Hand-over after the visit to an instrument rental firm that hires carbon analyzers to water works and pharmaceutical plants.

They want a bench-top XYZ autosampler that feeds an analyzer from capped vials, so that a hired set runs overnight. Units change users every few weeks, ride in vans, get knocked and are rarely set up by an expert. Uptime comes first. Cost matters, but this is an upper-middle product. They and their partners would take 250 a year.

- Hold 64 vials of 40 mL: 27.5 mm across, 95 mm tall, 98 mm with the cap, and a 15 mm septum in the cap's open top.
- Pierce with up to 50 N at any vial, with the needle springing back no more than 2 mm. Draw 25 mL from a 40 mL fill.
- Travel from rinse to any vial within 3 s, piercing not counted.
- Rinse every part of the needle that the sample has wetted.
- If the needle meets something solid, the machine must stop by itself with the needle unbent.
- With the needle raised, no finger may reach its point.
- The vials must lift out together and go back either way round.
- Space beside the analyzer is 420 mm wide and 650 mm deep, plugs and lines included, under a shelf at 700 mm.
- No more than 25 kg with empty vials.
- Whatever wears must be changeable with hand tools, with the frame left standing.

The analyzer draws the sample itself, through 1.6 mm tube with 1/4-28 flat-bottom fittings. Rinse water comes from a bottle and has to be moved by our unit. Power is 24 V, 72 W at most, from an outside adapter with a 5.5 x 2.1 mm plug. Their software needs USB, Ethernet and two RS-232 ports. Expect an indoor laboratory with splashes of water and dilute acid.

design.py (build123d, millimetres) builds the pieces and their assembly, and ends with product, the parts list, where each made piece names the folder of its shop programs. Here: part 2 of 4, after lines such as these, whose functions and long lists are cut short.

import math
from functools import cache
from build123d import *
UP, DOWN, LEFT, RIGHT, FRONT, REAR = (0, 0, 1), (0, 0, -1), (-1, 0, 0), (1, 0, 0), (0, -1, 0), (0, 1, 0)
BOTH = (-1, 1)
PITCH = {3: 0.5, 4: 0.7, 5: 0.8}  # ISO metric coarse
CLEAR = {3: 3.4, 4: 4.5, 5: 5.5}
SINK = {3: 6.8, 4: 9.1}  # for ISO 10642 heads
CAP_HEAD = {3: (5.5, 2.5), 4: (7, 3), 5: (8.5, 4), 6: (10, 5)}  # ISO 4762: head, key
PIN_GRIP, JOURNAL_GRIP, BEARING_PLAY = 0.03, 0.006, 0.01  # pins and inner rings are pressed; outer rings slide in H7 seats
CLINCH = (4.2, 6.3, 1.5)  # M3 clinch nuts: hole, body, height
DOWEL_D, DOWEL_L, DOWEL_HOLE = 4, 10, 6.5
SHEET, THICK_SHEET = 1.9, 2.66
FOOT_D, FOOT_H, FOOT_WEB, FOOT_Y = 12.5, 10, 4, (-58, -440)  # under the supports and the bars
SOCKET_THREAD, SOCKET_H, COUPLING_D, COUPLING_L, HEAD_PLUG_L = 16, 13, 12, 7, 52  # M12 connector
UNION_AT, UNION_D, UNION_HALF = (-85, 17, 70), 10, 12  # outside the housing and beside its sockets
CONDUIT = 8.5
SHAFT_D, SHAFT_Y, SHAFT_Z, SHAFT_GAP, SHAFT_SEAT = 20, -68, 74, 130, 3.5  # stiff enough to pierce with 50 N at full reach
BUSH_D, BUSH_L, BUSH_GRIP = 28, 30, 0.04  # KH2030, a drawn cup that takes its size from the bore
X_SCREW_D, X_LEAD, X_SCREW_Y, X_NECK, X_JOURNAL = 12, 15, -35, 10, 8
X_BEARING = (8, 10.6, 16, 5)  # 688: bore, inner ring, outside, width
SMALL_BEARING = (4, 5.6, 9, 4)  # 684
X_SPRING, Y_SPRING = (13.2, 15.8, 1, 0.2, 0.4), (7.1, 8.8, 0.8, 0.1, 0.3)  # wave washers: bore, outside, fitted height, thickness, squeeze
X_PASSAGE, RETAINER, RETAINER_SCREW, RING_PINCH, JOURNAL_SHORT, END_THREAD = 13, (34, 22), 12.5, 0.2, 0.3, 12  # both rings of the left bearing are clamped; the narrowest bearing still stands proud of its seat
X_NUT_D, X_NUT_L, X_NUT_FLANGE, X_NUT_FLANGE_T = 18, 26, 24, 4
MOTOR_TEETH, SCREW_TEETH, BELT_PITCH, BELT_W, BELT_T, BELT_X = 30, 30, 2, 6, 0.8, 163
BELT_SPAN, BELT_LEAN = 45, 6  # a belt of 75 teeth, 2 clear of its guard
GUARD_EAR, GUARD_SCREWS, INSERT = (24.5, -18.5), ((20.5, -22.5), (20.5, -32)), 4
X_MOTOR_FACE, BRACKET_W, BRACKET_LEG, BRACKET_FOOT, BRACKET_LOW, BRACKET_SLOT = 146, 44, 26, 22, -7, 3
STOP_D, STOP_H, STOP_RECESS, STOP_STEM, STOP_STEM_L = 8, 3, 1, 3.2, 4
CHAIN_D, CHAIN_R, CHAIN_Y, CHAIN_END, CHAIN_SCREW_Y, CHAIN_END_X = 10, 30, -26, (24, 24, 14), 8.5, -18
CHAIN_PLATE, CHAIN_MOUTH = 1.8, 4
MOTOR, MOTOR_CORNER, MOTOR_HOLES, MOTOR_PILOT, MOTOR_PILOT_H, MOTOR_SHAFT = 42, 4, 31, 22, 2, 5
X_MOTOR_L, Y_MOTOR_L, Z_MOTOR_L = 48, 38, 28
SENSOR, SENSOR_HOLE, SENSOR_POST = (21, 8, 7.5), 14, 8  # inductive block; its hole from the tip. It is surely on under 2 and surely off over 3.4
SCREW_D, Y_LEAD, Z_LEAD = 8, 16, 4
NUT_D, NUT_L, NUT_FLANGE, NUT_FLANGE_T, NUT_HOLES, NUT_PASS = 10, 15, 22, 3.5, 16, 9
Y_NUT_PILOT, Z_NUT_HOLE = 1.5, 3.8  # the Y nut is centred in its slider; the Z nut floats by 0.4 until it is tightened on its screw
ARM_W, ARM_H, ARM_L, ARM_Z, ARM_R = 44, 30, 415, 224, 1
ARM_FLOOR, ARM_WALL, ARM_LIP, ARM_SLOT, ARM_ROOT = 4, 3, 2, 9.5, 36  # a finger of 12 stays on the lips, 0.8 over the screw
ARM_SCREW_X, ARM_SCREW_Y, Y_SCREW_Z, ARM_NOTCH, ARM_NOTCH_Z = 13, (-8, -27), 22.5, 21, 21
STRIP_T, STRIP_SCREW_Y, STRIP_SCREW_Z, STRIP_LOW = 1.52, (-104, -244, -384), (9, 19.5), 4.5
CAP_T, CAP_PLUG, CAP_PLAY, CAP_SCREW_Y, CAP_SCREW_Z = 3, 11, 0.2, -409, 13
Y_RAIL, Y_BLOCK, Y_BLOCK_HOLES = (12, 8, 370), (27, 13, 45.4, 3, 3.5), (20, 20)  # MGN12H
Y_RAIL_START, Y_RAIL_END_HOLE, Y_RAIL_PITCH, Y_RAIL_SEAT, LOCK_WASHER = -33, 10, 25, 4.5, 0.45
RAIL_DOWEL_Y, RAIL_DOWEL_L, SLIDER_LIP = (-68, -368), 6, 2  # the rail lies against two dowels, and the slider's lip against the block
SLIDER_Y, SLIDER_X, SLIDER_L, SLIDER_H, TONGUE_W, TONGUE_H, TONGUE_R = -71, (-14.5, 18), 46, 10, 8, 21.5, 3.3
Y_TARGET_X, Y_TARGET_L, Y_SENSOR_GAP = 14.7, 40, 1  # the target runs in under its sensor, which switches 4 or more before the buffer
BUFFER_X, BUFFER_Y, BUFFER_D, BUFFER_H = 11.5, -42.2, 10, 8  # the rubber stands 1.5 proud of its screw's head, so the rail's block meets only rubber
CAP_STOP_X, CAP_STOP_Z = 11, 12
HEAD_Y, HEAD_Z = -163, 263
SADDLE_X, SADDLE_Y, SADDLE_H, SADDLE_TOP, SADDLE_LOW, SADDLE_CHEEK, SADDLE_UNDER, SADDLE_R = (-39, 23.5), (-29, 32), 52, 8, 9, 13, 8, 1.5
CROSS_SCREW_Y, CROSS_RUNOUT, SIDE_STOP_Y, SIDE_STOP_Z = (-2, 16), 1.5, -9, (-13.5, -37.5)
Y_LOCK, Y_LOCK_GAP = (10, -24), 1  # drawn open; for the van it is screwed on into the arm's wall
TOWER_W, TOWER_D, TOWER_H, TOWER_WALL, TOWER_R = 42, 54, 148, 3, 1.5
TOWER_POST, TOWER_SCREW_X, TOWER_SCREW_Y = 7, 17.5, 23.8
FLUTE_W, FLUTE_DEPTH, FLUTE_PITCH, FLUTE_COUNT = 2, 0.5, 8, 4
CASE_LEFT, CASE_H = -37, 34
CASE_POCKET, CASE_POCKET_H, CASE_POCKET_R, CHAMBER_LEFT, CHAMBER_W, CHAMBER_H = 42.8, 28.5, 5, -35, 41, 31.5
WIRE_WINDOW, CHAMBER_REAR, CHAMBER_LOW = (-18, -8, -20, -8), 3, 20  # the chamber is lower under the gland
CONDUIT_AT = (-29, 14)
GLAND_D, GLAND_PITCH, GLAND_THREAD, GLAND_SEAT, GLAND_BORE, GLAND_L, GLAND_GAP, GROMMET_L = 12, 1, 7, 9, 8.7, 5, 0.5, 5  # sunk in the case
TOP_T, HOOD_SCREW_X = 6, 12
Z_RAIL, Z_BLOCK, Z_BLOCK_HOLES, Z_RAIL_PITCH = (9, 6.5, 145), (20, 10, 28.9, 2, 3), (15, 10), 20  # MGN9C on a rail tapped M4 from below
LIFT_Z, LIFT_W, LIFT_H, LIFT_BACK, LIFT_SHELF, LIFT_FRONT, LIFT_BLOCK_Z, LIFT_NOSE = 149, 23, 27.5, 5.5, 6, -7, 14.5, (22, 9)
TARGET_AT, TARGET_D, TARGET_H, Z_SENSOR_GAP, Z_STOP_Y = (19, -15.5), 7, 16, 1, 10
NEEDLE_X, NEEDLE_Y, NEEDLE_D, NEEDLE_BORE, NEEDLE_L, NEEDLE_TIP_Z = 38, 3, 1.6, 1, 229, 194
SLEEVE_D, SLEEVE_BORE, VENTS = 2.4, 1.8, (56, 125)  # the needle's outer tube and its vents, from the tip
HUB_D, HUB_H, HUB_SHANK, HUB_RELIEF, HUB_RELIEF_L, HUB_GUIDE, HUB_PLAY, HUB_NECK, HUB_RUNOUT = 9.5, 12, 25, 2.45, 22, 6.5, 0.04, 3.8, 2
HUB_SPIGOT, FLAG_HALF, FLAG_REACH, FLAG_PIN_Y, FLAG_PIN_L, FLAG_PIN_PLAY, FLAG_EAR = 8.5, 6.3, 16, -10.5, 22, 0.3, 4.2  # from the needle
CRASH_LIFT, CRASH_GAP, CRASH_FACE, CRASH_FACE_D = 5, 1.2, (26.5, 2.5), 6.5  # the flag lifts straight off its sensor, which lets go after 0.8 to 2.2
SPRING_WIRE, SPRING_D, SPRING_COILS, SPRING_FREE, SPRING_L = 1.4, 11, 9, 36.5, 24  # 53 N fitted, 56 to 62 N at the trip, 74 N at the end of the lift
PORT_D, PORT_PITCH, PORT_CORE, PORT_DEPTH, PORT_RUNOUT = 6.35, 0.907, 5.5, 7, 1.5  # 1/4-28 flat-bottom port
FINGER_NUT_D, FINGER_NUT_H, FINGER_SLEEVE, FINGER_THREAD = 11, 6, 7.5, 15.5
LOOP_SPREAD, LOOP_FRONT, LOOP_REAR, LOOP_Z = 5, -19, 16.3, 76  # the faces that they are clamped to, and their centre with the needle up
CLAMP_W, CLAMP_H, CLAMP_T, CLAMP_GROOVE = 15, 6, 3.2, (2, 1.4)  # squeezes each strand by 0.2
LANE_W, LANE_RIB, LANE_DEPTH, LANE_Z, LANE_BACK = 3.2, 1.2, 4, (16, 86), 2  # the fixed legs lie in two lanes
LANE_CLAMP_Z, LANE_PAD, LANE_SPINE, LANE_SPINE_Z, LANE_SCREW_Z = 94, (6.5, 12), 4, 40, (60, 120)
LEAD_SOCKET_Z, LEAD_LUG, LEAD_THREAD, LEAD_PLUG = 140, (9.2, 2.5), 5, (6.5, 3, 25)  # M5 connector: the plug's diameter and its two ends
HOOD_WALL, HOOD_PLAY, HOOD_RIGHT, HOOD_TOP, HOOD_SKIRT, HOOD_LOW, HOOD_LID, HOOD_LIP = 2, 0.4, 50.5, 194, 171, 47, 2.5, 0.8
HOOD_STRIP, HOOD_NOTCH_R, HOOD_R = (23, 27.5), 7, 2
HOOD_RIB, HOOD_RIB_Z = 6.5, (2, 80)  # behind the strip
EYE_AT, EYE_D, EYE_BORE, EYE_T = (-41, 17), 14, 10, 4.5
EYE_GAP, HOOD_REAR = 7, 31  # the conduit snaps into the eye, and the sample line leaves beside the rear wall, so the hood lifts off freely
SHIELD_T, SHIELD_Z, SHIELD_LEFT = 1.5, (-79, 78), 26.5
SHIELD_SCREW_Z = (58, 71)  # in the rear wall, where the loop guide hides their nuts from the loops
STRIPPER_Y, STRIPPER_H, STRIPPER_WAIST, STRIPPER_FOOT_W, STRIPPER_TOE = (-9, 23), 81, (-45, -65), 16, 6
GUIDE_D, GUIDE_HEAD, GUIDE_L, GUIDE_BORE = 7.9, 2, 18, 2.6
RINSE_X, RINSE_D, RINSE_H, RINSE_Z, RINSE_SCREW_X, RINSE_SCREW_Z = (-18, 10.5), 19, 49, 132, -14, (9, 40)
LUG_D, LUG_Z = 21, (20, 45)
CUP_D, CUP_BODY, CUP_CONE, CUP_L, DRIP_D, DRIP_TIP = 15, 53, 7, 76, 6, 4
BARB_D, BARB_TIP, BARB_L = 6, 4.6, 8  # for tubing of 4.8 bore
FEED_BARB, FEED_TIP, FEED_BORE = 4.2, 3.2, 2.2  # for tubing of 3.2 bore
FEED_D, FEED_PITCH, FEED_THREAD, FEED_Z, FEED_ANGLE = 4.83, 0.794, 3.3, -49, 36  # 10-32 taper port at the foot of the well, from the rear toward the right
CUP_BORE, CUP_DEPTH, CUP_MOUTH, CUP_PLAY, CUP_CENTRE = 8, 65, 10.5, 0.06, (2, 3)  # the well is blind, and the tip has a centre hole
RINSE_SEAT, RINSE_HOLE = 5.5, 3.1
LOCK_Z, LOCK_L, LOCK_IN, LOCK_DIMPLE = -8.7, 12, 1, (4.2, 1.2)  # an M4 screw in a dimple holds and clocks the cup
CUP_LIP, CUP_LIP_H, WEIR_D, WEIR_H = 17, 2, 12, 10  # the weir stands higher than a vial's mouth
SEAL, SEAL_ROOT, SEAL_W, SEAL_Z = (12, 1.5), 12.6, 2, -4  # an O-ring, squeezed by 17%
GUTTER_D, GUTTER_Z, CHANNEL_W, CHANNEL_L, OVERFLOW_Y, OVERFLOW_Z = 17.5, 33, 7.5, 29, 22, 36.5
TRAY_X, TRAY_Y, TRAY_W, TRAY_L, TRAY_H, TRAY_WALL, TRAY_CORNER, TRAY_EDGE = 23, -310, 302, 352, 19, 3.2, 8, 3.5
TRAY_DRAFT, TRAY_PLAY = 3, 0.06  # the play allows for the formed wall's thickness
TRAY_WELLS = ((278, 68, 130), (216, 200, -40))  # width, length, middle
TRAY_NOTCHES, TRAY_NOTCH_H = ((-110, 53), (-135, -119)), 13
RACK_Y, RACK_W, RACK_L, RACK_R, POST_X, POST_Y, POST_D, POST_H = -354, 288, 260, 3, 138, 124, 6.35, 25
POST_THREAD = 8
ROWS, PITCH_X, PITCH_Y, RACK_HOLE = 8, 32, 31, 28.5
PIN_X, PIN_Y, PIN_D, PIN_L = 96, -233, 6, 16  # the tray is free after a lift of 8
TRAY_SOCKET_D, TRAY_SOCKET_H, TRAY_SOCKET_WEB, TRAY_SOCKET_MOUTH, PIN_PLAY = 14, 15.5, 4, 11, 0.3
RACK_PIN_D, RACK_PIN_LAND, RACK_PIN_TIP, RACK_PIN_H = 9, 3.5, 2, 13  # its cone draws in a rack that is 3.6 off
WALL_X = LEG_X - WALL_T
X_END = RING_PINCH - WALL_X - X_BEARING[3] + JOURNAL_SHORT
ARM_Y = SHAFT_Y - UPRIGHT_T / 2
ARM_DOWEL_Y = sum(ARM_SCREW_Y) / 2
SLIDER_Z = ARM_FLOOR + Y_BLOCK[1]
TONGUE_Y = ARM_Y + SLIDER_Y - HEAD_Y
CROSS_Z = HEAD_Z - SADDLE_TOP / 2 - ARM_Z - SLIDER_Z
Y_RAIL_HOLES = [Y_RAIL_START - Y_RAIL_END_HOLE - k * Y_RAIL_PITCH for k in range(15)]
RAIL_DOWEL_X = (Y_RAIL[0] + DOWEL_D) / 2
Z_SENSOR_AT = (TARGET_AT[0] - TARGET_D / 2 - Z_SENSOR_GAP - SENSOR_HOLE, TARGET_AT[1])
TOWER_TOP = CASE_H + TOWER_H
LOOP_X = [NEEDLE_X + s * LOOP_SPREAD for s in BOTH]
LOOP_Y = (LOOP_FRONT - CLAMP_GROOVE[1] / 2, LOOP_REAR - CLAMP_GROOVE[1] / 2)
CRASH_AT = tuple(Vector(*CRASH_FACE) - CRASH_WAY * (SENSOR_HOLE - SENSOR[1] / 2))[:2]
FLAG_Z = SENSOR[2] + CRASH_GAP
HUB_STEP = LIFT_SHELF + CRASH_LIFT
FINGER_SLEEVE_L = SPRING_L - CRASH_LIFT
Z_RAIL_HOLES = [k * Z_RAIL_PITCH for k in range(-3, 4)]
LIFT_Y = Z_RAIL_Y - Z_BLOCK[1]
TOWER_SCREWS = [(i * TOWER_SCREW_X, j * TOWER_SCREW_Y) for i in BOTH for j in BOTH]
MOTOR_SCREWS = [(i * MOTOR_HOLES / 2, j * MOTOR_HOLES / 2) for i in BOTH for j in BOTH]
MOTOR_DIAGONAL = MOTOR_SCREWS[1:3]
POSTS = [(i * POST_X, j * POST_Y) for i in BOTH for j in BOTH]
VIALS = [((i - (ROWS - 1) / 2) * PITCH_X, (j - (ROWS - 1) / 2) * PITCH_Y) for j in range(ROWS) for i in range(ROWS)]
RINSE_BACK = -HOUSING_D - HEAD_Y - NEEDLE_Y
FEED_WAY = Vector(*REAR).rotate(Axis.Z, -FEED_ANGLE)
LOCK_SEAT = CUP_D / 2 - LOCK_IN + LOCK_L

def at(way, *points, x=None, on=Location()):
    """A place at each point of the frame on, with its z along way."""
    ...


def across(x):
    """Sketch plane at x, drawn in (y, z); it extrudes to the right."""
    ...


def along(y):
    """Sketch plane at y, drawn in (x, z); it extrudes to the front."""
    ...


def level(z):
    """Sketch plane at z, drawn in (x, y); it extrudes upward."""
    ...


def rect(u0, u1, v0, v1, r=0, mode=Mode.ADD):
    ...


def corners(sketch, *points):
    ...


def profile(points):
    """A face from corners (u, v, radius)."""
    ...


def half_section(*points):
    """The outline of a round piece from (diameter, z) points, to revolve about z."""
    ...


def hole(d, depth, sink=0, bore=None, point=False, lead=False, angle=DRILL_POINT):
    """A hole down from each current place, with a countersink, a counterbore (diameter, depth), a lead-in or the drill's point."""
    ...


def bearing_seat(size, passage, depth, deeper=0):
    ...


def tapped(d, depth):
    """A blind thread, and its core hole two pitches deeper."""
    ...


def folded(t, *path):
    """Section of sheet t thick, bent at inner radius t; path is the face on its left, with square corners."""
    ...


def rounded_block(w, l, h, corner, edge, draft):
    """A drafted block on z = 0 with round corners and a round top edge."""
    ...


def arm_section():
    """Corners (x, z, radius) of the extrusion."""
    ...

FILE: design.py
def make_arm():
    with BuildPart() as arm:
        with BuildSketch(along(0)):
            add(profile(arm_section()))
        extrude(amount=ARM_L)
        with BuildSketch(level(ARM_H - ARM_LIP - 1)):  # the lip is cut back over the root screws
            rect(0, ARM_W, -ARM_ROOT, 0)
        extrude(amount=ARM_LIP + 1, mode=Mode.SUBTRACT)
        with BuildSketch(level(ARM_NOTCH_Z)):  # keeps the wall 6 from the Y sensor's face, behind the front screws
            rect(0, ARM_W, -ARM_NOTCH, 0)
        extrude(amount=ARM_H, mode=Mode.SUBTRACT)
        with Locations(*[(s * ARM_SCREW_X, y, ARM_FLOOR) for s in BOTH for y in ARM_SCREW_Y]):
            hole(CLEAR[4], ARM_FLOOR)
        with Locations(*[(s * ARM_SCREW_X, ARM_DOWEL_Y, ARM_FLOOR) for s in BOTH]):
            hole(DOWEL_D + PIN_GRIP, ARM_FLOOR, lead=True)
        with Locations(*at(DOWN, *[(RAIL_DOWEL_X, y, 0) for y in RAIL_DOWEL_Y])):
            hole(DOWEL_D - PIN_GRIP, ARM_FLOOR, lead=True)
        with Locations(*[(0, y, ARM_FLOOR) for y in Y_RAIL_HOLES[::2]]):
            hole(3, ARM_FLOOR)
        with Locations((-BUFFER_X, BUFFER_Y, ARM_FLOOR)):
            hole(4, ARM_FLOOR)
        with Locations(*at(LEFT, (-ARM_W / 2, HEAD_Y + Y_LOCK[0] - ARM_Y, HEAD_Z + Y_LOCK[1] - ARM_Z))):  # for the Y lock, with the strip as its floor
            hole(CLEAR[5], ARM_WALL)
        with Locations(*at(LEFT, *[(-ARM_W / 2, y, z) for y in STRIP_SCREW_Y for z in STRIP_SCREW_Z], (-ARM_W / 2, CAP_SCREW_Y, CAP_SCREW_Z))):
            hole(CLEAR[3], ARM_WALL, sink=SINK[3])
    return arm.part


def make_arm_strip():
    wall = ARM_WALL - ARM_W / 2
    with BuildPart() as strip:
        with BuildSketch(along(-ARM_ROOT)):
            add(folded(STRIP_T, (wall, STRIP_LOW), (wall, ARM_H), (-ARM_SLOT / 2, ARM_H)))
        extrude(amount=ARM_L - ARM_ROOT)
        with Locations(*at(LEFT, *[(wall, y, z) for y in STRIP_SCREW_Y for z in STRIP_SCREW_Z])):
            hole(CLINCH[0], STRIP_T)
        with Locations(*at(LEFT, (wall, CAP_SCREW_Y, CAP_SCREW_Z))):
            hole(CLEAR[3], STRIP_T)
    return strip.part


def make_end_cap():  # about the lower edge of the arm's end
    left, right, top = ARM_WALL + STRIP_T - ARM_W / 2, ARM_W / 2 - ARM_WALL - CAP_PLAY, ARM_H - ARM_LIP - CAP_PLAY
    key = ARM_SLOT / 2 - 1
    with BuildPart() as cap:
        with BuildSketch(along(0)):
            rect(-ARM_W / 2, ARM_W / 2, 0, ARM_H, ARM_R)
        extrude(amount=CAP_T)
        with BuildSketch(along(CAP_PLUG)) as plug:
            rect(left, right, ARM_FLOOR, top, 2.5)
            rect(-key, key, ARM_FLOOR, ARM_H)
            fillet(corners(plug, (-key, top), (key, top)), 1.7)
        extrude(amount=CAP_PLUG)
        with Locations(*at(REAR, (0, CAP_PLUG, Y_SCREW_Z))):
            bearing_seat(SMALL_BEARING, 7, SMALL_BEARING[3] + 2, Y_SPRING[2])
        with Locations(*at(REAR, (CAP_STOP_X, CAP_PLUG, CAP_STOP_Z))):
            hole(STOP_STEM - 0.2, STOP_STEM_L + 1, point=True)
        with Locations(*at(LEFT, (left, ARM_L + CAP_SCREW_Y, CAP_SCREW_Z))):
            tapped(3, 8.5)
    return cap.part


def make_y_slider():  # about the top of the rail's block
    side = Y_BLOCK[0] / 2
    with BuildPart() as slider:
        with BuildSketch(along(SLIDER_L / 2)):
            rect(SLIDER_X[0], side, 0, SLIDER_H)
            rect(side, SLIDER_X[1], -SLIDER_LIP, SLIDER_H)
        extrude(amount=SLIDER_L)
        with BuildSketch(level(SLIDER_H)) as tongue:
            Rectangle(TONGUE_W - 0.06, SLIDER_L)
            fillet(tongue.vertices().group_by(Axis.Y)[0], TONGUE_R + 0.2)
        extrude(amount=TONGUE_H - SLIDER_H)
        with Locations((0, 0, SLIDER_H)):
            with GridLocations(*Y_BLOCK_HOLES, 2, 2):
                hole(CLEAR[3], SLIDER_H, bore=(6, 3))
        with Locations(*at(REAR, (0, SLIDER_L / 2, Y_SCREW_Z - SLIDER_Z))):
            hole(NUT_PASS - 0.5, SLIDER_L, bore=(NUT_D + 0.02, Y_NUT_PILOT + 0.5))
        with Locations(*at(REAR, *[(x, SLIDER_L / 2, Y_SCREW_Z - SLIDER_Z) for x in (-NUT_HOLES / 2, NUT_HOLES / 2, Y_TARGET_X)])):
            tapped(3, 5.8)
        with Locations(*at(RIGHT, *[(TONGUE_W / 2, y - TONGUE_Y, CROSS_Z) for y in CROSS_SCREW_Y])):
            hole(3, TONGUE_W)
        with Locations(*at(FRONT, (0, -SLIDER_L / 2, CROSS_Z))):
            tapped(3, 8)
    return slider.part


def make_y_carriage():
    (left, right), (front, rear), under = SADDLE_X, SADDLE_Y, SADDLE_LOW - SADDLE_H
    with BuildPart() as carriage:
        with BuildSketch(along(rear)):
            rect(left, right, -SADDLE_TOP, 0)
            rect(left, left + SADDLE_CHEEK, -SADDLE_H, 0)
            rect(left, SADDLE_UNDER, -SADDLE_H, under)
        extrude(amount=rear - front)
        fillet(carriage.edges().filter_by(Axis.Z).group_by(Axis.X)[0], SADDLE_R)
        with BuildSketch(level(-SADDLE_TOP)):  # the tongue enters from the rear
            rect(-TONGUE_W / 2, TONGUE_W / 2, TONGUE_Y - SLIDER_L / 2, rear + TONGUE_W, TONGUE_R)
        extrude(amount=SADDLE_TOP, mode=Mode.SUBTRACT)
        with Locations(*at(FRONT, (0, front, -SADDLE_TOP / 2))):
            hole(CLEAR[3], -front)
        with Locations(*at(RIGHT, *[(right, y, -SADDLE_TOP / 2) for y in CROSS_SCREW_Y])):  # drilled on past the slot, so that no screw bottoms
            hole(CLEAR[3], right + TONGUE_W / 2 + CROSS_RUNOUT, point=True)
        with Locations(*at(LEFT, *[(left, SIDE_STOP_Y, z) for z in SIDE_STOP_Z], (left, *Y_LOCK))):
            hole(5, SADDLE_CHEEK)
        with Locations(*at(DOWN, *[(x, y, -SADDLE_TOP) for x, y in TOWER_SCREWS])):
            hole(3.2, SADDLE_TOP, bore=(6, 3.2))
        with Locations(*at(DOWN, *[(x, y, -SADDLE_H) for x, y in TOWER_SCREWS[:2]])):  # lets the screws and the driver through
            hole(6, SADDLE_LOW)
    return carriage.part


# ---- Z axis ----

def make_motor_case():
    with BuildPart() as case:
        with BuildSketch():
            rect(CASE_LEFT, SADDLE_X[1], -TOWER_D / 2, TOWER_D / 2, TOWER_R)
        extrude(amount=CASE_H)
        for rear, height in ((CHAMBER_W / 2, CHAMBER_LOW), (CHAMBER_REAR, CASE_POCKET_H)):
            with BuildSketch():
                RectangleRounded(CASE_POCKET, CASE_POCKET, CASE_POCKET_R)
                rect(CHAMBER_LEFT, 0, -CHAMBER_W / 2, rear, CASE_POCKET_R)
            extrude(amount=height, mode=Mode.SUBTRACT)
        with BuildSketch(level(CASE_POCKET_H)):  # the wires pass over the motor's corner
            rect(CHAMBER_LEFT, -CASE_POCKET / 2, -CHAMBER_W / 2, CHAMBER_REAR, CASE_POCKET_R)
            rect(CHAMBER_LEFT, *WIRE_WINDOW[1:], CASE_POCKET_R)
        extrude(amount=CHAMBER_H - CASE_POCKET_H, mode=Mode.SUBTRACT)
        with BuildSketch(level(CASE_POCKET_H)):
            rect(*WIRE_WINDOW, 3.3)
        extrude(amount=CASE_H - CASE_POCKET_H, mode=Mode.SUBTRACT)
        with Locations(*at(DOWN, (0, 0, CASE_POCKET_H))):
            hole(SCREW_D + 2, CASE_H, bore=(MOTOR_PILOT + 0.05, MOTOR_PILOT_H + 0.5), lead=True)
        with Locations(*[(x, y, CASE_H) for x, y in MOTOR_DIAGONAL]):
            hole(CLEAR[3], CASE_H - CASE_POCKET_H, sink=SINK[3])
        with Locations(*[(x, y, CASE_H) for x, y in TOWER_SCREWS]):
            hole(3.2, CASE_H)
        with Locations((*CONDUIT_AT, CASE_H)):  # the gland's thread, the grommet's seat and the conduit's way
            hole(GLAND_D, GLAND_THREAD)
            hole(GLAND_D - GLAND_PITCH, GLAND_SEAT, point=True)
            hole(GLAND_BORE, CASE_H - CHAMBER_LOW)
    return case.part


def tower_section():
    """Corners (x, y, radius) of the extrusion: a C that is open to the right, with a post in each corner and a fluted front."""
    x, y = TOWER_W / 2, TOWER_D / 2
    post_x, post_y, wall_x, wall_y = x - TOWER_POST, y - TOWER_POST + 0.3, x - TOWER_WALL, y - TOWER_WALL
    flutes = [((k - (FLUTE_COUNT - 1) / 2) * FLUTE_PITCH + u * FLUTE_W / 2, -y + v, 0) for k in range(FLUTE_COUNT) for u, v in ((-1, 0), (0, FLUTE_DEPTH), (1, 0))]
    right = SADDLE_X[1]
    inside = [(right, -post_y), (post_x, -post_y), (post_x, -wall_y), (-post_x, -wall_y), (-post_x, -post_y), (-wall_x, -post_y)]
    inside += [(u, -v) for u, v in reversed(inside)]
    return [(-x, -y, TOWER_R), *flutes, (right, -y, TOWER_R), *[(u, v, 0.8) for u, v in inside], (right, y, TOWER_R), (-x, y, TOWER_R)]


def make_tower():
    with BuildPart() as tower:
        with BuildSketch():
            add(profile(tower_section()))
        extrude(amount=TOWER_H)
        with Locations(*at(DOWN, *[(x, y, 0) for x, y in TOWER_SCREWS])):
            tapped(3, 7.5)
        with Locations(*[(x, y, TOWER_H) for x, y in TOWER_SCREWS]):
            tapped(3, 7.5)
        with Locations(*at(REAR, *[(0, TOWER_D / 2, TOWER_H / 2 + z) for z in Z_RAIL_HOLES[::2]])):
            hole(CLEAR[4], TOWER_WALL, sink=SINK[4])
        with Locations(*at(RIGHT, *[(SADDLE_X[1], TOWER_SCREW_Y, z - CASE_H) for z in LANE_SCREW_Z])):  # for the loop guide
            tapped(3, 6.8)
    return tower.part


def make_top_plate():
    with BuildPart() as plate:
        with BuildSketch():
            RectangleRounded(TOWER_W, TOWER_D, TOWER_R)
        extrude(amount=TOP_T)
        with Locations(*at(DOWN, (0, 0, 0))):
            bearing_seat(SMALL_BEARING, 7, TOP_T)
        with Locations(*[(x, y, TOP_T) for x, y in TOWER_SCREWS]):  # the bearing centres the plate before it is tightened
            hole(CLEAR[3], TOP_T)
        with Locations(*[(s * HOOD_SCREW_X, 0, TOP_T) for s in BOTH], (*Z_SENSOR_AT, TOP_T)):
            hole(3, TOP_T)
    return plate.part


def make_z_slider():  # about the Z screw at its underside
    half, pin_x, lug = LIFT_W / 2, TARGET_AT[0], TARGET_D / 2
    end = NEEDLE_X + CLAMP_W / 2
    with BuildPart() as slider:
        with BuildSketch():
            add(profile([(-half, LIFT_Y, 0), (-half, LIFT_FRONT, 2), (pin_x - lug, LIFT_FRONT, 3.3), (pin_x - lug, LOOP_FRONT, 2), (end, LOOP_FRONT, 0.5),
                         (end, LIFT_NOSE[1], 4), (*LIFT_NOSE, 5), (half, LIFT_Y, 0)]))
        extrude(amount=LIFT_SHELF)
        with BuildSketch():
            rect(-half, half, LIFT_Y - LIFT_BACK, LIFT_Y)
        extrude(amount=LIFT_H)
        with Locations((0, 0, LIFT_SHELF)):
            hole(NUT_PASS, LIFT_SHELF)
        with Locations(*[(s * NUT_HOLES / 2, 0, LIFT_SHELF) for s in BOTH], (*TARGET_AT, LIFT_SHELF), (*CRASH_AT, LIFT_SHELF)):
            hole(3, LIFT_SHELF)
        with Locations((NEEDLE_X, NEEDLE_Y, LIFT_SHELF)):
            hole(HUB_GUIDE + 0.02, LIFT_SHELF, lead=True)
        with Locations((NEEDLE_X, NEEDLE_Y + FLAG_PIN_Y, LIFT_SHELF)):
            hole(DOWEL_D - PIN_GRIP, LIFT_SHELF, lead=True)
        with Locations(*at(FRONT, (NEEDLE_X, LOOP_FRONT, LIFT_SHELF / 2))):
            tapped(3, 5.6)
        with Locations(*at(REAR, *[(i * Z_BLOCK_HOLES[0] / 2, LIFT_Y, LIFT_BLOCK_Z + j * Z_BLOCK_HOLES[1] / 2) for i in BOTH for j in BOTH])):
            hole(CLEAR[3], LIFT_BACK)
    return slider.part


def make_needle_hub():  # about its shoulder
    floor, relief, guide = HUB_H - PORT_DEPTH, HUB_RELIEF_L - HUB_SHANK, HUB_GUIDE - HUB_PLAY
    with BuildPart() as hub:
        revolve(half_section((NEEDLE_D + 0.05, relief + 0.24), (HUB_RELIEF, relief), (HUB_RELIEF, -HUB_SHANK), (4, -HUB_SHANK), (5, 0.5 - HUB_SHANK), (5, -HUB_STEP - HUB_RUNOUT),
                             (HUB_NECK, -HUB_STEP - HUB_RUNOUT), (HUB_NECK, -HUB_STEP), (guide, -HUB_STEP), (guide, 0), (HUB_D, 0), (HUB_D, FLAG_Z), (HUB_SPIGOT, FLAG_Z),
                             (HUB_SPIGOT, HUB_H - 0.3), (HUB_SPIGOT - 0.6, HUB_H), (PORT_D, HUB_H), (PORT_D, floor + PORT_RUNOUT), (PORT_CORE, floor + PORT_RUNOUT), (PORT_CORE, floor),
                             (NEEDLE_D + 0.05, floor)), Axis.Z)
    return hub.part


def make_crash_flag():  # about the hub's spigot; ferritic, for the sensor's full range; a pin in its ear keeps it over the sensor
    toe = FLAG_PIN_Y - FLAG_EAR - 0.5
    with BuildPart() as flag:
        with BuildSketch():
            add(profile([(-FLAG_REACH, -FLAG_HALF, 1), (-FLAG_EAR, -FLAG_HALF, 1), (-FLAG_EAR, toe, 3), (FLAG_HALF, toe, 3), (FLAG_HALF, FLAG_HALF, 5), (-FLAG_REACH, FLAG_HALF, 1)]))
            Circle((HUB_SPIGOT + 0.1) / 2, mode=Mode.SUBTRACT)
            with Locations((0, FLAG_PIN_Y)):
                SlotCenterToCenter(1, DOWEL_D + FLAG_PIN_PLAY, rotation=90, mode=Mode.SUBTRACT)
        extrude(amount=SHEET)
    return flag.part


def make_loop_clamp():  # about the face that it seats on
    with BuildPart() as clamp:
        with BuildSketch():
            Rectangle(CLAMP_W, CLAMP_H)
        extrude(amount=CLAMP_T)
        with BuildSketch():
            with Locations(*[(s * LOOP_SPREAD, 0) for s in BOTH]):
                Rectangle(CLAMP_GROOVE[0], CLAMP_H)
        extrude(amount=CLAMP_GROOVE[1], mode=Mode.SUBTRACT)
        with Locations((0, 0, CLAMP_T)):
            hole(CLEAR[3], CLAMP_T)
    return clamp.part


def make_loop_guide():  # on the tower's rear post: the loops' lanes, their fixed clamp and the lug for the crash sensor's socket
    left, right, (pad, pad_h), (lug, lug_t) = SADDLE_X[1], LOOP_X[1] + LANE_W / 2 + LANE_RIB, LANE_PAD, LEAD_LUG
    with BuildPart() as guide:
        with BuildSketch(level(LANE_Z[0])):
            rect(left, right, LOOP_REAR, LOOP_REAR + LANE_BACK)
        extrude(amount=LANE_CLAMP_Z - LANE_Z[0])
        with BuildSketch(level(LANE_Z[0])):
            with Locations(*[(x + s * (LANE_W + LANE_RIB) / 2, LOOP_REAR - LANE_DEPTH / 2) for x in LOOP_X for s in BOTH]):
                Rectangle(LANE_RIB, LANE_DEPTH)
        extrude(amount=LANE_Z[1] - LANE_Z[0])
        with BuildSketch(level(LANE_CLAMP_Z)):
            rect(left, right, LOOP_REAR, LOOP_REAR + pad)
        extrude(amount=pad_h / 2, both=True)
        with BuildSketch(level(LANE_SPINE_Z)):
            rect(left, left + LANE_SPINE, LOOP_REAR, TOWER_D / 2)
        extrude(amount=LEAD_SOCKET_Z + lug_t - LANE_SPINE_Z)
        with BuildSketch(level(LEAD_SOCKET_Z)):
            rect(left, LOOP_X[0] + lug / 2, LOOP_Y[1] - lug / 2, LOOP_Y[1] + lug / 2, 1)
        extrude(amount=lug_t)
        with Locations((LOOP_X[0], LOOP_Y[1], LEAD_SOCKET_Z + lug_t)):
            hole(LEAD_THREAD + 0.3, lug_t)
        with Locations(*at(FRONT, (NEEDLE_X, LOOP_REAR, LANE_CLAMP_Z))):
            hole(INSERT, pad)
        with Locations(*at(RIGHT, *[(left + LANE_SPINE, TOWER_SCREW_Y, z) for z in LANE_SCREW_Z])):
            hole(CLEAR[3], LANE_SPINE)
    return guide.part


def make_finger_nut():  # from the end of its sleeve, which seats on the hub's step and ends the lift; its knurled head carries the spring
    length = FINGER_SLEEVE_L + FINGER_NUT_H
    with BuildPart() as nut:
        revolve(half_section((0, 0), (FINGER_SLEEVE, 0), (FINGER_SLEEVE, FINGER_SLEEVE_L), (FINGER_NUT_D, FINGER_SLEEVE_L), (FINGER_NUT_D, length), (0, length)), Axis.Z)
        with Locations(*at(DOWN, (0, 0, 0))):
            hole(5, FINGER_THREAD)
            hole(5 - PITCH[5], length)
    return nut.part


def make_needle_spring():
    with BuildPart() as spring:
        with BuildSketch():
            Circle(SPRING_D / 2)
            Circle(SPRING_D / 2 - SPRING_WIRE, mode=Mode.SUBTRACT)
        extrude(amount=SPRING_L)
    return spring.part


def make_stripper():
    side, low, half = SADDLE_X[1], -STRIPPER_H, STRIPPER_FOOT_W / 2
    with BuildPart() as stripper:
        with BuildSketch(along(NEEDLE_Y + half)):
            add(folded(THICK_SHEET, (NEEDLE_X + STRIPPER_TOE, low), (side, low), (side, STRIPPER_WAIST[1])))
        extrude(amount=STRIPPER_FOOT_W)
        with BuildSketch(across(side)):
            add(profile([(NEEDLE_Y - half, STRIPPER_WAIST[1], 0), (NEEDLE_Y + half, STRIPPER_WAIST[1], 0), (STRIPPER_Y[1], STRIPPER_WAIST[0], 5),
                         (STRIPPER_Y[1], 1, 2), (STRIPPER_Y[0], 1, 2), (STRIPPER_Y[0], STRIPPER_WAIST[0], 5)]))
        extrude(amount=THICK_SHEET)
        with Locations(*at(LEFT, *[(side, y, -SADDLE_TOP / 2) for y in CROSS_SCREW_Y])):
            hole(CLEAR[3], THICK_SHEET)
        with Locations((NEEDLE_X, NEEDLE_Y, low + THICK_SHEET)):
            hole(5.3, THICK_SHEET)
    return stripper.part


def make_needle_guide():  # about its shoulder
    with BuildPart() as guide:
        revolve(half_section((GUIDE_BORE, -GUIDE_HEAD), (GUIDE_D - 0.8, -GUIDE_HEAD), (GUIDE_D, 0.4 - GUIDE_HEAD), (GUIDE_D, 0), (5, 0), (5, GUIDE_L - 0.5), (4, GUIDE_L),
                             (GUIDE_BORE, GUIDE_L)), Axis.Z)
    return guide.part


def make_hood():
    left, half, lid = -TOWER_W / 2 - HOOD_PLAY, TOWER_D / 2 + HOOD_PLAY, HOOD_TOP - HOOD_LID
    out_left, out_half = left - HOOD_WALL, half + HOOD_WALL
    with BuildPart() as hood:
        with BuildSketch():
            rect(out_left, HOOD_RIGHT, -out_half, out_half, HOOD_R)
            rect(left, HOOD_RIGHT - HOOD_WALL, -half, half, 1, Mode.SUBTRACT)
        extrude(amount=lid)
        with BuildSketch(along(out_half)) as opening:
            rect(out_left, HOOD_STRIP[0], 0, HOOD_SKIRT)
            rect(HOOD_STRIP[1], HOOD_RIGHT, 0, HOOD_LOW)
            fillet(corners(opening, (HOOD_STRIP[1], HOOD_LOW)), HOOD_NOTCH_R)
        extrude(amount=2 * out_half, mode=Mode.SUBTRACT)
        with BuildSketch(along(out_half)):
            rect(out_left, HOOD_REAR, 0, HOOD_SKIRT)
        extrude(amount=HOOD_WALL, mode=Mode.SUBTRACT)
        with BuildSketch(level(HOOD_RIB_Z[0])):
            rect(SADDLE_X[1] + HOOD_PLAY, SHIELD_LEFT - HOOD_PLAY, -half, HOOD_RIB - half)
        extrude(amount=HOOD_RIB_Z[1] - HOOD_RIB_Z[0])
        with BuildSketch(level(lid)):
            rect(out_left - HOOD_LIP, HOOD_RIGHT + HOOD_LIP, -out_half - HOOD_LIP, out_half + HOOD_LIP, HOOD_R + HOOD_LIP)
        extrude(amount=HOOD_LID)
        with BuildSketch(level(HOOD_TOP - EYE_T)):
            rect(EYE_AT[0], left, EYE_AT[1] - EYE_D / 2, EYE_AT[1] + EYE_D / 2)
            with Locations(EYE_AT):
                Circle(EYE_D / 2)
                Circle(EYE_BORE / 2, mode=Mode.SUBTRACT)
                rect(-EYE_GAP / 2, EYE_GAP / 2, -EYE_D, 0, mode=Mode.SUBTRACT)
        extrude(amount=EYE_T)
        with BuildSketch(level(TOWER_TOP + TOP_T)):
            with Locations(*[(s * HOOD_SCREW_X, 0) for s in BOTH]):
                Circle(5)
        extrude(amount=lid - TOWER_TOP - TOP_T)
        with Locations(*[(s * HOOD_SCREW_X, 0, HOOD_TOP) for s in BOTH]):
            hole(CLEAR[3], HOOD_TOP - TOWER_TOP - TOP_T, sink=SINK[3])
        with Locations(*at(REAR, *[(NEEDLE_X, out_half, z) for z in SHIELD_SCREW_Z])):
            hole(CLEAR[3], HOOD_WALL)
    return hood.part


def make_needle_shield():
    right, front, rear = HOOD_RIGHT - HOOD_WALL, -TOWER_D / 2, TOWER_D / 2 + HOOD_PLAY
    with BuildPart() as shield:
        with BuildSketch(level(SHIELD_Z[0])):
            add(folded(SHIELD_T, (HOOD_REAR, rear), (right, rear), (right, front), (SHIELD_LEFT, front)))
        extrude(amount=SHIELD_Z[1] - SHIELD_Z[0])
        with Locations(*at(REAR, *[(NEEDLE_X, rear, z) for z in SHIELD_SCREW_Z])):
            hole(CLEAR[3], SHIELD_T)
    return shield.part

# ---- Rinse station, tray and rack ----

def make_rinse_block():
    face = RINSE_BACK - RINSE_D
    with BuildPart() as block:
        with BuildSketch():
            rect(*RINSE_X, face, RINSE_BACK)
        extrude(amount=RINSE_H)
        with BuildSketch(level(LUG_Z[0])):
            rect(-LUG_D / 2, LUG_D / 2, 0, face)
            Circle(LUG_D / 2)
        extrude(amount=LUG_Z[1] - LUG_Z[0])
        with BuildSketch(level(GUTTER_Z)):  # what spills over the cup's weir runs back to the overflow
            Circle(GUTTER_D / 2)
            rect(-CHANNEL_W / 2, CHANNEL_W / 2, 0, CHANNEL_L, CHANNEL_W / 2 - 0.2)
        extrude(amount=RINSE_H, mode=Mode.SUBTRACT)
        with Locations((0, 0, GUTTER_Z)):
            hole(CUP_D + CUP_PLAY, GUTTER_Z - LUG_Z[0], lead=True)
        with Locations(*at(REAR, (0, RINSE_BACK, GUTTER_Z + LOCK_Z))):
            hole(4, RINSE_BACK, bore=(7.5, RINSE_BACK - LOCK_SEAT))
        with Locations(*at(RIGHT, (RINSE_X[1], OVERFLOW_Y, OVERFLOW_Z))):
            hole(PORT_D, RINSE_X[1])  # 1/4-28
        with Locations(*at(FRONT, *[(RINSE_SCREW_X, face, z) for z in RINSE_SCREW_Z])):
            hole(RINSE_HOLE, RINSE_D, bore=(6, RINSE_SEAT))
    return block.part


def make_rinse_cup():  # a flowing well, about the underside of its lip: fed from behind at its foot, it stands full to the weir; spills drip off its tip into the tray
    floor, groove = WEIR_H - CUP_DEPTH, [SEAL_Z - s * SEAL_W / 2 for s in BOTH]
    with BuildPart() as cup:
        revolve(half_section((CUP_BORE, WEIR_H - (CUP_MOUTH - CUP_BORE) / 2), (CUP_MOUTH, WEIR_H), (WEIR_D, WEIR_H), (WEIR_D, CUP_LIP_H), (CUP_LIP, CUP_LIP_H), (CUP_LIP, 0), (CUP_D, 0),
                             (CUP_D, groove[0]), (SEAL_ROOT, groove[0]), (SEAL_ROOT, groove[1]), (CUP_D, groove[1]),
                             (CUP_D, -CUP_BODY), (DRIP_D, -CUP_BODY - CUP_CONE), (DRIP_TIP, -CUP_L), (0, -CUP_L),
                             (0, floor - CUP_BORE / 2 / math.tan(math.radians(59))), (CUP_BORE, floor)), Axis.Z)
        with Locations(*at(DOWN, (0, 0, -CUP_L))):
            hole(*CUP_CENTRE, point=True)
        with Locations(*at(REAR, (0, CUP_D / 2, LOCK_Z))):
            hole(*LOCK_DIMPLE, point=True, angle=118)
        with Locations(*at(FEED_WAY, FEED_WAY * CUP_D / 2 + Vector(0, 0, FEED_Z), x=UP)):
            hole(FEED_D, CUP_D / 2)
    return cup.part


def tray_body(wall=0, low=0):
    """The tray's upper side, or with wall its underside; low lengthens the skirt."""
    grow = 2 * (low * math.tan(math.radians(TRAY_DRAFT)) - wall)
    top, depth = TRAY_H - wall, TRAY_H - TRAY_WALL
    block = rounded_block(TRAY_W + grow, TRAY_L + grow, top + low, TRAY_CORNER + grow / 2, TRAY_EDGE + TRAY_WALL / 2 - wall, TRAY_DRAFT)
    more = wall * (1 - math.tan(math.radians(TRAY_DRAFT)))
    wells = [rounded_block(w + 2 * more, l + 2 * more, depth, TRAY_CORNER + more, TRAY_EDGE + wall, TRAY_DRAFT) for w, l, _ in TRAY_WELLS]
    with BuildPart() as body:
        with Locations((0, 0, -low)):
            add(block)
        for well, (_, _, y) in zip(wells, TRAY_WELLS):
            with Locations(Location((0, y, top), (180, 0, 0))):
                add(well, mode=Mode.SUBTRACT)
        deck = body.faces().sort_by(Axis.Z)[-1]
        fillet([e for w in deck.inner_wires() for e in w.edges()], TRAY_EDGE + TRAY_WALL / 2 - wall)
    return body.part


def make_tray():
    upper, under = tray_body(), tray_body(TRAY_WALL, 1)
    with BuildPart() as tray:
        add(upper)
        add(under, mode=Mode.SUBTRACT)
        with BuildSketch():
            for y0, y1 in TRAY_NOTCHES:
                rect(-TRAY_W / 2, -TRAY_W / 2 + 2 * TRAY_WALL, y0, y1)
        extrude(amount=TRAY_NOTCH_H, mode=Mode.SUBTRACT)
        with Locations(*[(s * PIN_X, PIN_Y - TRAY_Y, TRAY_H) for s in BOTH]):
            hole(CLEAR[3], TRAY_WALL)
    return tray.part


def make_tray_socket():  # under the tray's deck, over a pin of the base
    with BuildPart() as socket:
        with BuildSketch():
            Circle(TRAY_SOCKET_D / 2)
        extrude(amount=-TRAY_SOCKET_H)
        with Locations(*at(DOWN, (0, 0, -TRAY_SOCKET_H))):
            hole(CLEAR[3], TRAY_SOCKET_H, sink=TRAY_SOCKET_MOUTH, bore=(PIN_D + PIN_PLAY, TRAY_SOCKET_H - TRAY_SOCKET_WEB))
    return socket.part


def make_rack_pin():
    with BuildPart() as pin:
        revolve(half_section((0, 0), (RACK_PIN_D, 0), (RACK_PIN_D, RACK_PIN_LAND), (RACK_PIN_TIP, RACK_PIN_H), (0, RACK_PIN_H)), Axis.Z)
        with Locations(*at(DOWN, (0, 0, 0))):
            tapped(3, 6)
    return pin.part


def make_rack_floor():
    with BuildPart() as floor:
        with BuildSketch():
            RectangleRounded(RACK_W, RACK_L, RACK_R)
            with Locations(*[(-s * PIN_X, s * (PIN_Y - RACK_Y)) for s in BOTH]):  # a hole and a slot along each edge: it seats either way round
                Circle((RACK_PIN_D + PIN_PLAY) / 2, mode=Mode.SUBTRACT)
            with Locations(*[(s * PIN_X, s * (PIN_Y - RACK_Y)) for s in BOTH]):
                SlotCenterToCenter(1.5, RACK_PIN_D + PIN_PLAY, mode=Mode.SUBTRACT)
        extrude(amount=THICK_SHEET)
        with Locations(*at(DOWN, *[(x, y, 0) for x, y in POSTS])):
            hole(CLEAR[3], THICK_SHEET, sink=SINK[3])
    return floor.part


def make_rack_plate():
    with BuildPart() as plate:
        with BuildSketch():
            RectangleRounded(RACK_W, RACK_L, RACK_R)
            with Locations(*VIALS):
                Circle(RACK_HOLE / 2, mode=Mode.SUBTRACT)
            with Locations(*POSTS):
                Circle(CLEAR[3] / 2, mode=Mode.SUBTRACT)
        extrude(amount=THICK_SHEET)
    return plate.part


def make_rack_post():
    with BuildPart() as post:
        with BuildSketch():
            Circle(POST_D / 2)
        extrude(amount=POST_H)
        with Locations(*at(UP, (0, 0, POST_H)), *at(DOWN, (0, 0, 0))):
            tapped(3, POST_THREAD)
    return post.part


# ---- Bought parts ----

def turned(*points):
    with BuildPart() as part:
        revolve(half_section(*points), Axis.Z)
    return part.part


def hexagon_on(points, flats, bore, height):
    """A turned part with spanner flats above z = 0."""
    with BuildPart() as part:
        revolve(half_section(*points), Axis.Z)
        with BuildSketch():
            RegularPolygon(flats / 2, 6, major_radius=False)
            Circle(bore / 2, mode=Mode.SUBTRACT)
        extrude(amount=height)
    return part.part


def screw(d, length, head, key):
    """A socket screw from the outline of its head; key is (across flats, depth)."""
    with BuildPart() as part:
        revolve(half_section((0, -length), (0.78 * d, -length), (d, 0.11 * d - length), *head, (0, head[-1][1])), Axis.Z)
        with BuildSketch(level(head[-1][1])):
            RegularPolygon(key[0] / 2, 6, major_radius=False)
        extrude(amount=-key[1], mode=Mode.SUBTRACT)
    return part.part


def make_cap_screw(d, length):  # ISO 4762
    head, key = CAP_HEAD[d]
    return screw(d, length, [(d, 0), (head, 0), (head, 0.9 * d), (0.9 * head, d)], (key, 0.55 * d))


def make_button_screw(d, length):  # ISO 7380
    head, key = {3: (5.7, 2), 4: (7.6, 2.5), 5: (9.5, 3)}[d]
    return screw(d, length, [(d, 0), (head, 0), (head, 0.08 * d), (0.9 * head, 0.22 * d), (0.5 * head, 0.55 * d)], (key, 0.35 * d))


def make_flat_screw(d, length):  # ISO 10642
    return screw(d, length, [(d, -0.62 * d), (2.24 * d, 0)], ({3: 2, 4: 2.5}[d], 0.4 * d))


def make_set_screw(d, length):  # ISO 4026
    return screw(d, length, [(d, 0)], (d / 2, 0.45 * d))


def make_tapping_screw(length):
    with BuildPart() as part:
        revolve(half_section((0, -length), (0.6, -length), (2.9, 2.3 - length), (2.9, 0), (5.5, 0), (5.5, 1.4), (3.6, 2.4), (0, 2.4)), Axis.Z)
        with BuildSketch(level(2.4)):
            Rectangle(2.8, 0.6)
            Rectangle(0.6, 2.8)
        extrude(amount=-1.3, mode=Mode.SUBTRACT)
    return part.part


def make_nut(d, flats, height):
    with BuildPart() as nut:
        with BuildSketch():
            RegularPolygon(flats / 2, 6, major_radius=False)
            Circle(d / 2, mode=Mode.SUBTRACT)
        extrude(amount=height)
    return nut.part


def make_ring(bore, d, height):
    return turned((bore, 0), (d, 0), (d, height), (bore, height))


def make_clinch_nut():
    shank, body, height = CLINCH
    return turned((3, -0.9), (shank, -0.9), (shank, 0), (body, 0), (body, height), (3, height))


def make_o_ring():  # stretched onto its groove
    with BuildPart() as ring:
        Torus((SEAL_ROOT + CUP_D + CUP_PLAY) / 4, SEAL[1] / 2)
    return ring.part


def make_wave_washer(bore, d, fitted, t, squeeze):  # three waves, drawn at its free height about the gap that it fills
    with BuildPart() as wave:
        for k in range(9):
            lift = (fitted + squeeze - t) / 2 * math.cos(k * math.pi / 4)
            with BuildSketch(Plane.XZ.rotated((0, 0, 15 * k))):
                with Locations(((bore + d) / 4, fitted / 2 + lift)):
                    Rectangle((d - bore) / 2, t)
        loft()
    with BuildPart() as washer:
        with PolarLocations(0, 3):
            add(wave.part)
    return washer.part


def make_dowel(d, length):  # ISO 2338
    return turned((0, 0), (0.8 * d, 0), (d, 0.1 * d), (d, length - 0.1 * d), (0.8 * d, length), (0, length))


def make_stud():
    return turned((0, -16), (3, -16), (3, 0), (0, 0))


def make_stop():
    return turned((0, 0), (STOP_D, 0), (STOP_D - 1.3, -STOP_H), (0, -STOP_H))


def make_stem_stop():
    return turned((0, STOP_STEM_L), (STOP_STEM, STOP_STEM_L), (STOP_STEM, 0), (STOP_D, 0), (STOP_D - 1.3, -STOP_H), (0, -STOP_H))


def make_foot():
    return turned((4.2, 0), (FOOT_D, 0), (FOOT_D - 1, -FOOT_H), (8.5, -FOOT_H), (8.5, -FOOT_WEB), (4.2, -FOOT_WEB))


def make_inner_ring(size):
    bore, d, outside, width = size
    balls = d + 0.06 * outside
    return turned((bore, 0), (d, 0), (d, 0.35 * width), (balls, 0.35 * width), (balls, 0.65 * width), (d, 0.65 * width), (d, width), (bore, width))


def make_outer_ring(size):
    _, inner, d, width = size
    side = [(inner + 0.06 * d + 0.1, 0.35 * width - 0.02), (inner + 0.1, 0.35 * width - 0.02), (inner + 0.1, 0.3), (0.88 * d, 0.3), (0.88 * d, 0), (d, 0)]
    return turned(*side, *[(across_d, width - z) for across_d, z in reversed(side)])


def make_guide_shaft():
    half = WALL_X + SHAFT_SEAT
    with BuildPart() as shaft:
        Cylinder(SHAFT_D / 2 - 0.005, 2 * half)
        chamfer(shaft.edges().filter_by(GeomType.CIRCLE), 0.5)
        with Locations(*at(UP, (0, 0, half)), *at(DOWN, (0, 0, -half))):
            hole(4, 12)
    return shaft.part


def make_ball_bushing():
    d = BUSH_D + BUSH_GRIP
    return turned((SHAFT_D + 0.03, 0), (d - 1.6, 0), (d, 0.8), (d, BUSH_L - 0.8), (d - 1.6, BUSH_L), (SHAFT_D + 0.03, BUSH_L))


def make_x_screw():  # along z, with a flat for the pulley's set screw and a thread in its left end
    left, width, seat, journal = RING_PINCH - WALL_X, X_BEARING[3], BELT_X - 13, X_JOURNAL + JOURNAL_GRIP
    with BuildPart() as rod:
        revolve(half_section((0, X_END + END_THREAD), (5, X_END + END_THREAD), (5, X_END), (journal - 0.6, X_END), (journal, X_END + 0.3), (journal, left), (X_NECK, left), (X_NECK, left + 4),
                             (X_SCREW_D, left + 5), (X_SCREW_D, seat - 1), (X_NECK, seat), (X_NECK, WALL_X), (journal, WALL_X), (journal, WALL_X + width - 0.3),
                             (journal - 0.6, WALL_X + width), (0, WALL_X + width)), Axis.Z)
        with BuildSketch(level(seat + 1)):
            rect(X_NECK / 2 - 0.5, X_NECK, -X_NECK, X_NECK)
        extrude(amount=8, mode=Mode.SUBTRACT)
    return rod.part


def make_x_nut():
    with BuildPart() as nut:
        with BuildSketch():
            RectangleRounded(X_NUT_FLANGE, X_NUT_D + 1, 7)
        extrude(amount=X_NUT_FLANGE_T)
        with BuildSketch():
            Circle(X_NUT_D / 2 - 0.03)
        extrude(amount=X_NUT_L)
        with Locations((0, 0, X_NUT_L)):
            hole(X_SCREW_D + 0.1, X_NUT_L)
    return nut.part


def pulley_d(teeth):
    return teeth * BELT_PITCH / math.pi - 0.5


def make_pulley(teeth, bore, hub):  # about the belt's middle; the set screw lies along x
    d = pulley_d(teeth)
    with BuildPart() as pulley:
        revolve(half_section((bore, -11.5), (hub, -11.5), (hub, -4.5), (d + 4.5, -4.5), (d + 4.5, -3.5), (d, -3.5), (d, 3.5), (d + 4.5, 3.5), (d + 4.5, 4.5), (bore, 4.5)), Axis.Z)
        with BuildSketch(level(-3.5)):
            with PolarLocations(d / 2 - 0.2, teeth):
                Circle(0.55)
        extrude(amount=7, mode=Mode.SUBTRACT)
        with Locations(*at(RIGHT, (hub / 2, 0, -8))):
            hole(3, hub / 2)
    return pulley.part


def make_belt():  # about the screw's pulley, with the motor's along x
    with BuildPart() as belt:
        with BuildSketch():
            for more, mode in ((BELT_T, Mode.ADD), (0.01, Mode.SUBTRACT)):
                large, small = pulley_d(SCREW_TEETH) / 2 + more, pulley_d(MOTOR_TEETH) / 2 + more
                sine = (large - small) / BELT_SPAN
                cosine = math.sqrt(1 - sine ** 2)
                Circle(large, mode=mode)
                with Locations((BELT_SPAN, 0)):
                    Circle(small, mode=mode)
                Polygon((large * sine, -large * cosine), (BELT_SPAN + small * sine, -small * cosine), (BELT_SPAN + small * sine, small * cosine),
                        (large * sine, large * cosine), align=None, mode=mode)
        extrude(amount=BELT_W / 2, both=True)
    return belt.part


def make_stepper(length, shaft):  # the shaft leaves along z from the face
    with BuildPart() as motor:
        for top, height, corner in ((0, 8, MOTOR_CORNER), (-8, length - 17, MOTOR_CORNER + 2), (9 - length, 9, MOTOR_CORNER)):
            with BuildSketch(level(top)) as section:
                Rectangle(MOTOR, MOTOR)
                chamfer(section.vertices(), corner)
            extrude(amount=-height)
        with BuildSketch():
            Circle(MOTOR_PILOT / 2)
        extrude(amount=MOTOR_PILOT_H)
        with Locations((0, 0, MOTOR_PILOT_H)):
            hole(shaft + 0.1, length - 2)
        with Locations(*MOTOR_SCREWS):
            hole(3, 5.5)
    return motor.part


def make_x_rotor():
    tip = WALL_X - X_MOTOR_FACE - 1
    with BuildPart() as rotor:
        revolve(half_section((0, 4.1 - X_MOTOR_L), (MOTOR_SHAFT, 4.1 - X_MOTOR_L), (MOTOR_SHAFT, tip - 0.3), (MOTOR_SHAFT - 0.6, tip), (0, tip)), Axis.Z)
        with BuildSketch(level(4)):
            rect(MOTOR_SHAFT / 2 - 0.5, MOTOR_SHAFT, -MOTOR_SHAFT, MOTOR_SHAFT)
        extrude(amount=tip, mode=Mode.SUBTRACT)
    return rotor.part


def make_screw_rotor(motor, length):  # the motor's shaft is the lead screw; it ends in a journal
    journal, end = SMALL_BEARING[0] + JOURNAL_GRIP, length + SMALL_BEARING[3]
    return turned((0, 4.1 - motor), (SCREW_D, 4.1 - motor), (SCREW_D, length - 1.3), (5.4, length), (journal, length), (journal, end - 0.3), (journal - 0.6, end), (0, end))


def make_flange_nut(holes, pilot=0):  # about the face of its flange
    d = NUT_D - 0.02
    with BuildPart() as nut:
        revolve(half_section((0, -pilot), (d - 0.6, -pilot), (d, 0.3 - pilot), (d, NUT_L - pilot), (0, NUT_L - pilot)), Axis.Z)
        with BuildSketch():
            Circle(NUT_FLANGE / 2)
            Rectangle(NUT_FLANGE + 1, NUT_D + 0.2, mode=Mode.INTERSECT)
        extrude(amount=NUT_FLANGE_T)
        with Locations((0, 0, NUT_L - pilot)):
            hole(SCREW_D + 0.1, NUT_L)
        with Locations(*[(s * NUT_HOLES / 2, 0, NUT_FLANGE_T) for s in BOTH]):
            hole(holes, NUT_FLANGE_T)
    return nut.part


def rail_section(rail, play=0):
    width, height, _ = rail
    rect(-width / 2 - play, width / 2 + play, -play, height + play)
    with Locations(*[(s * width / 2, height - 2.2) for s in BOTH]):
        Circle(1 - play, mode=Mode.SUBTRACT)


def make_rail(rail, holes, tapped_below=False):  # along y, about the middle of its underside
    with BuildPart() as part:
        with BuildSketch(along(0)):
            rail_section(rail)
        extrude(amount=rail[2] / 2, both=True)
        with Locations(*[(0, y, rail[1]) for y in holes]):
            if tapped_below:
                hole(4, rail[1])
            else:
                hole(3.5, rail[1], bore=(6, Y_RAIL_SEAT))
    return part.part


def make_rail_block(rail, size, holes):
    width, height, length, gap, thread_depth = size
    with BuildPart() as block:
        with BuildSketch(along(0)):
            rect(-width / 2, width / 2, gap, height, 0.5)
        extrude(amount=length / 2, both=True)
        with BuildSketch(along(0)):
            rail_section(rail, 0.04)
        extrude(amount=length / 2, both=True, mode=Mode.SUBTRACT)
        with Locations((0, 0, height)):
            with GridLocations(*holes, 2, 2):
                hole(3, thread_depth)
    return block.part


def make_sensor(on_top=False):  # about its hole; it senses toward +x, or upward from a face at that end
    length, width, height = SENSOR
    with BuildPart() as sensor:
        with BuildSketch():
            rect(SENSOR_HOLE - length, SENSOR_HOLE, -width / 2, width / 2, 0.8)
            Circle(3.2 / 2, mode=Mode.SUBTRACT)
        extrude(amount=height)
        if on_top:
            with Locations((SENSOR_HOLE - width / 2, 0, height)):
                hole(CRASH_FACE_D, 0.05)
    return sensor.part


def make_chain_end():  # a plate with two cheeks for the first link
    length, width, height = CHAIN_END
    with BuildPart() as end:
        with BuildSketch():
            RectangleRounded(length, width, 1.5)
            with Locations(*[(0, s * CHAIN_SCREW_Y) for s in BOTH]):
                Circle(CLEAR[3] / 2, mode=Mode.SUBTRACT)
        extrude(amount=CHAIN_PLATE)
        with BuildSketch():
            for s in BOTH:
                rect(CHAIN_MOUTH, length / 2, s * (CHAIN_D / 2 + 0.2), s * (CHAIN_D / 2 + 2.2))
        extrude(amount=height - CHAIN_PLATE)
    return end.part


def make_needle():  # from its pencil point; the sample enters by two side holes, and air reaches the vial between the two tubes
    shoulder = NEEDLE_L - (HUB_H - PORT_DEPTH) - (HUB_SHANK - HUB_RELIEF_L)
    low, high = VENTS[0] - 2, VENTS[1] + 2
    with BuildPart() as needle:
        revolve(half_section((0, 0), (0.1, 0), (SLEEVE_D, 5), (SLEEVE_D, shoulder), (NEEDLE_D, shoulder), (NEEDLE_D, NEEDLE_L), (NEEDLE_BORE, NEEDLE_L), (NEEDLE_BORE, 5), (0, 5)), Axis.Z)
        revolve(half_section((NEEDLE_D, low), (SLEEVE_BORE, low), (SLEEVE_BORE, high), (NEEDLE_D, high)), Axis.Z, mode=Mode.SUBTRACT)
        with Locations(*at(RIGHT, (SLEEVE_D / 2, 0, 6))):
            hole(0.7, SLEEVE_D)
        with Locations(*at(RIGHT, *[(SLEEVE_D / 2, 0, z) for z in VENTS])):
            hole(0.7, 0.39)
    return needle.part


def make_fitting():  # 1/4-28 nut with its ferrule, from the port's floor
    return turned((NEEDLE_D, 0), (5.2, 0), (5.2, 3), (PORT_D, 3), (PORT_D, 8), (8, 8), (8, 13), (NEEDLE_D, 13))


def make_union():  # about its shoulder, with a 1/4-28 flat-bottom port at each end
    ports = [[(d, s * (depth - UNION_HALF)) for d, depth in ((PORT_D, 0), (PORT_D, PORT_DEPTH - PORT_RUNOUT), (PORT_CORE, PORT_DEPTH - PORT_RUNOUT), (PORT_CORE, PORT_DEPTH), (NEEDLE_BORE, PORT_DEPTH))]
             for s in BOTH]
    return hexagon_on([(UNION_D, -UNION_HALF), (UNION_D, UNION_HALF), *ports[0], *reversed(ports[1])], 13, UNION_D, 5)


def make_gland():  # its end squeezes the grommet onto the conduit
    return hexagon_on([(GLAND_BORE, -GLAND_L), (GLAND_D, -GLAND_L), (GLAND_D, 0), (GLAND_BORE, 0)], 13, GLAND_BORE, 2.5)


def make_lead_socket():  # about its flange, with the coupling along z
    return hexagon_on([(0, -7), (LEAD_THREAD, -7), (LEAD_THREAD, 7), (0, 7)], 7, LEAD_THREAD, 2)


def make_lead_plug():  # about its socket's flange: coupling ring, body and boot
    d, start, end = LEAD_PLUG
    return turned((LEAD_THREAD, start), (d, start), (d, 9), (d - 1, 9), (d - 1, end - 6), (3, end), (0, end), (0, 7), (LEAD_THREAD, 7))


def make_head_socket():
    floor = SOCKET_H - COUPLING_L - 1
    return hexagon_on([(0, -8), (SOCKET_THREAD, -8), (SOCKET_THREAD, SOCKET_H), (COUPLING_D, SOCKET_H), (COUPLING_D, floor), (0, floor)], 18, SOCKET_THREAD, 4)


def make_head_plug():  # coupling ring, body and the gland that grips the conduit
    return turned((0, -COUPLING_L), (COUPLING_D, -COUPLING_L), (COUPLING_D, 0), (20, 0), (20, 11), (17, 11), (17, 13), (20, 13), (20, 38), (15, 38), (15, 40), (19, 40), (19, 48),
                  (14, HEAD_PLUG_L), (CONDUIT, HEAD_PLUG_L), (CONDUIT, 30), (0, 30))


def make_overflow_barb():
    return hexagon_on([(3.2, -6), (PORT_D, -6), (PORT_D, 4), (BARB_TIP, 4), (BARB_TIP, 8), (BARB_D, 8), (BARB_TIP, 6 + BARB_L), (3.2, 6 + BARB_L)], 8, PORT_D, 4)


def make_feed_barb():
    return hexagon_on([(FEED_BORE, -FEED_THREAD), (FEED_D, -FEED_THREAD), (FEED_D, 3), (FEED_TIP, 3), (FEED_TIP, 6), (FEED_BARB, 6), (FEED_TIP, 3 + BARB_L), (FEED_BORE, 3 + BARB_L)], 7, FEED_D, 3)
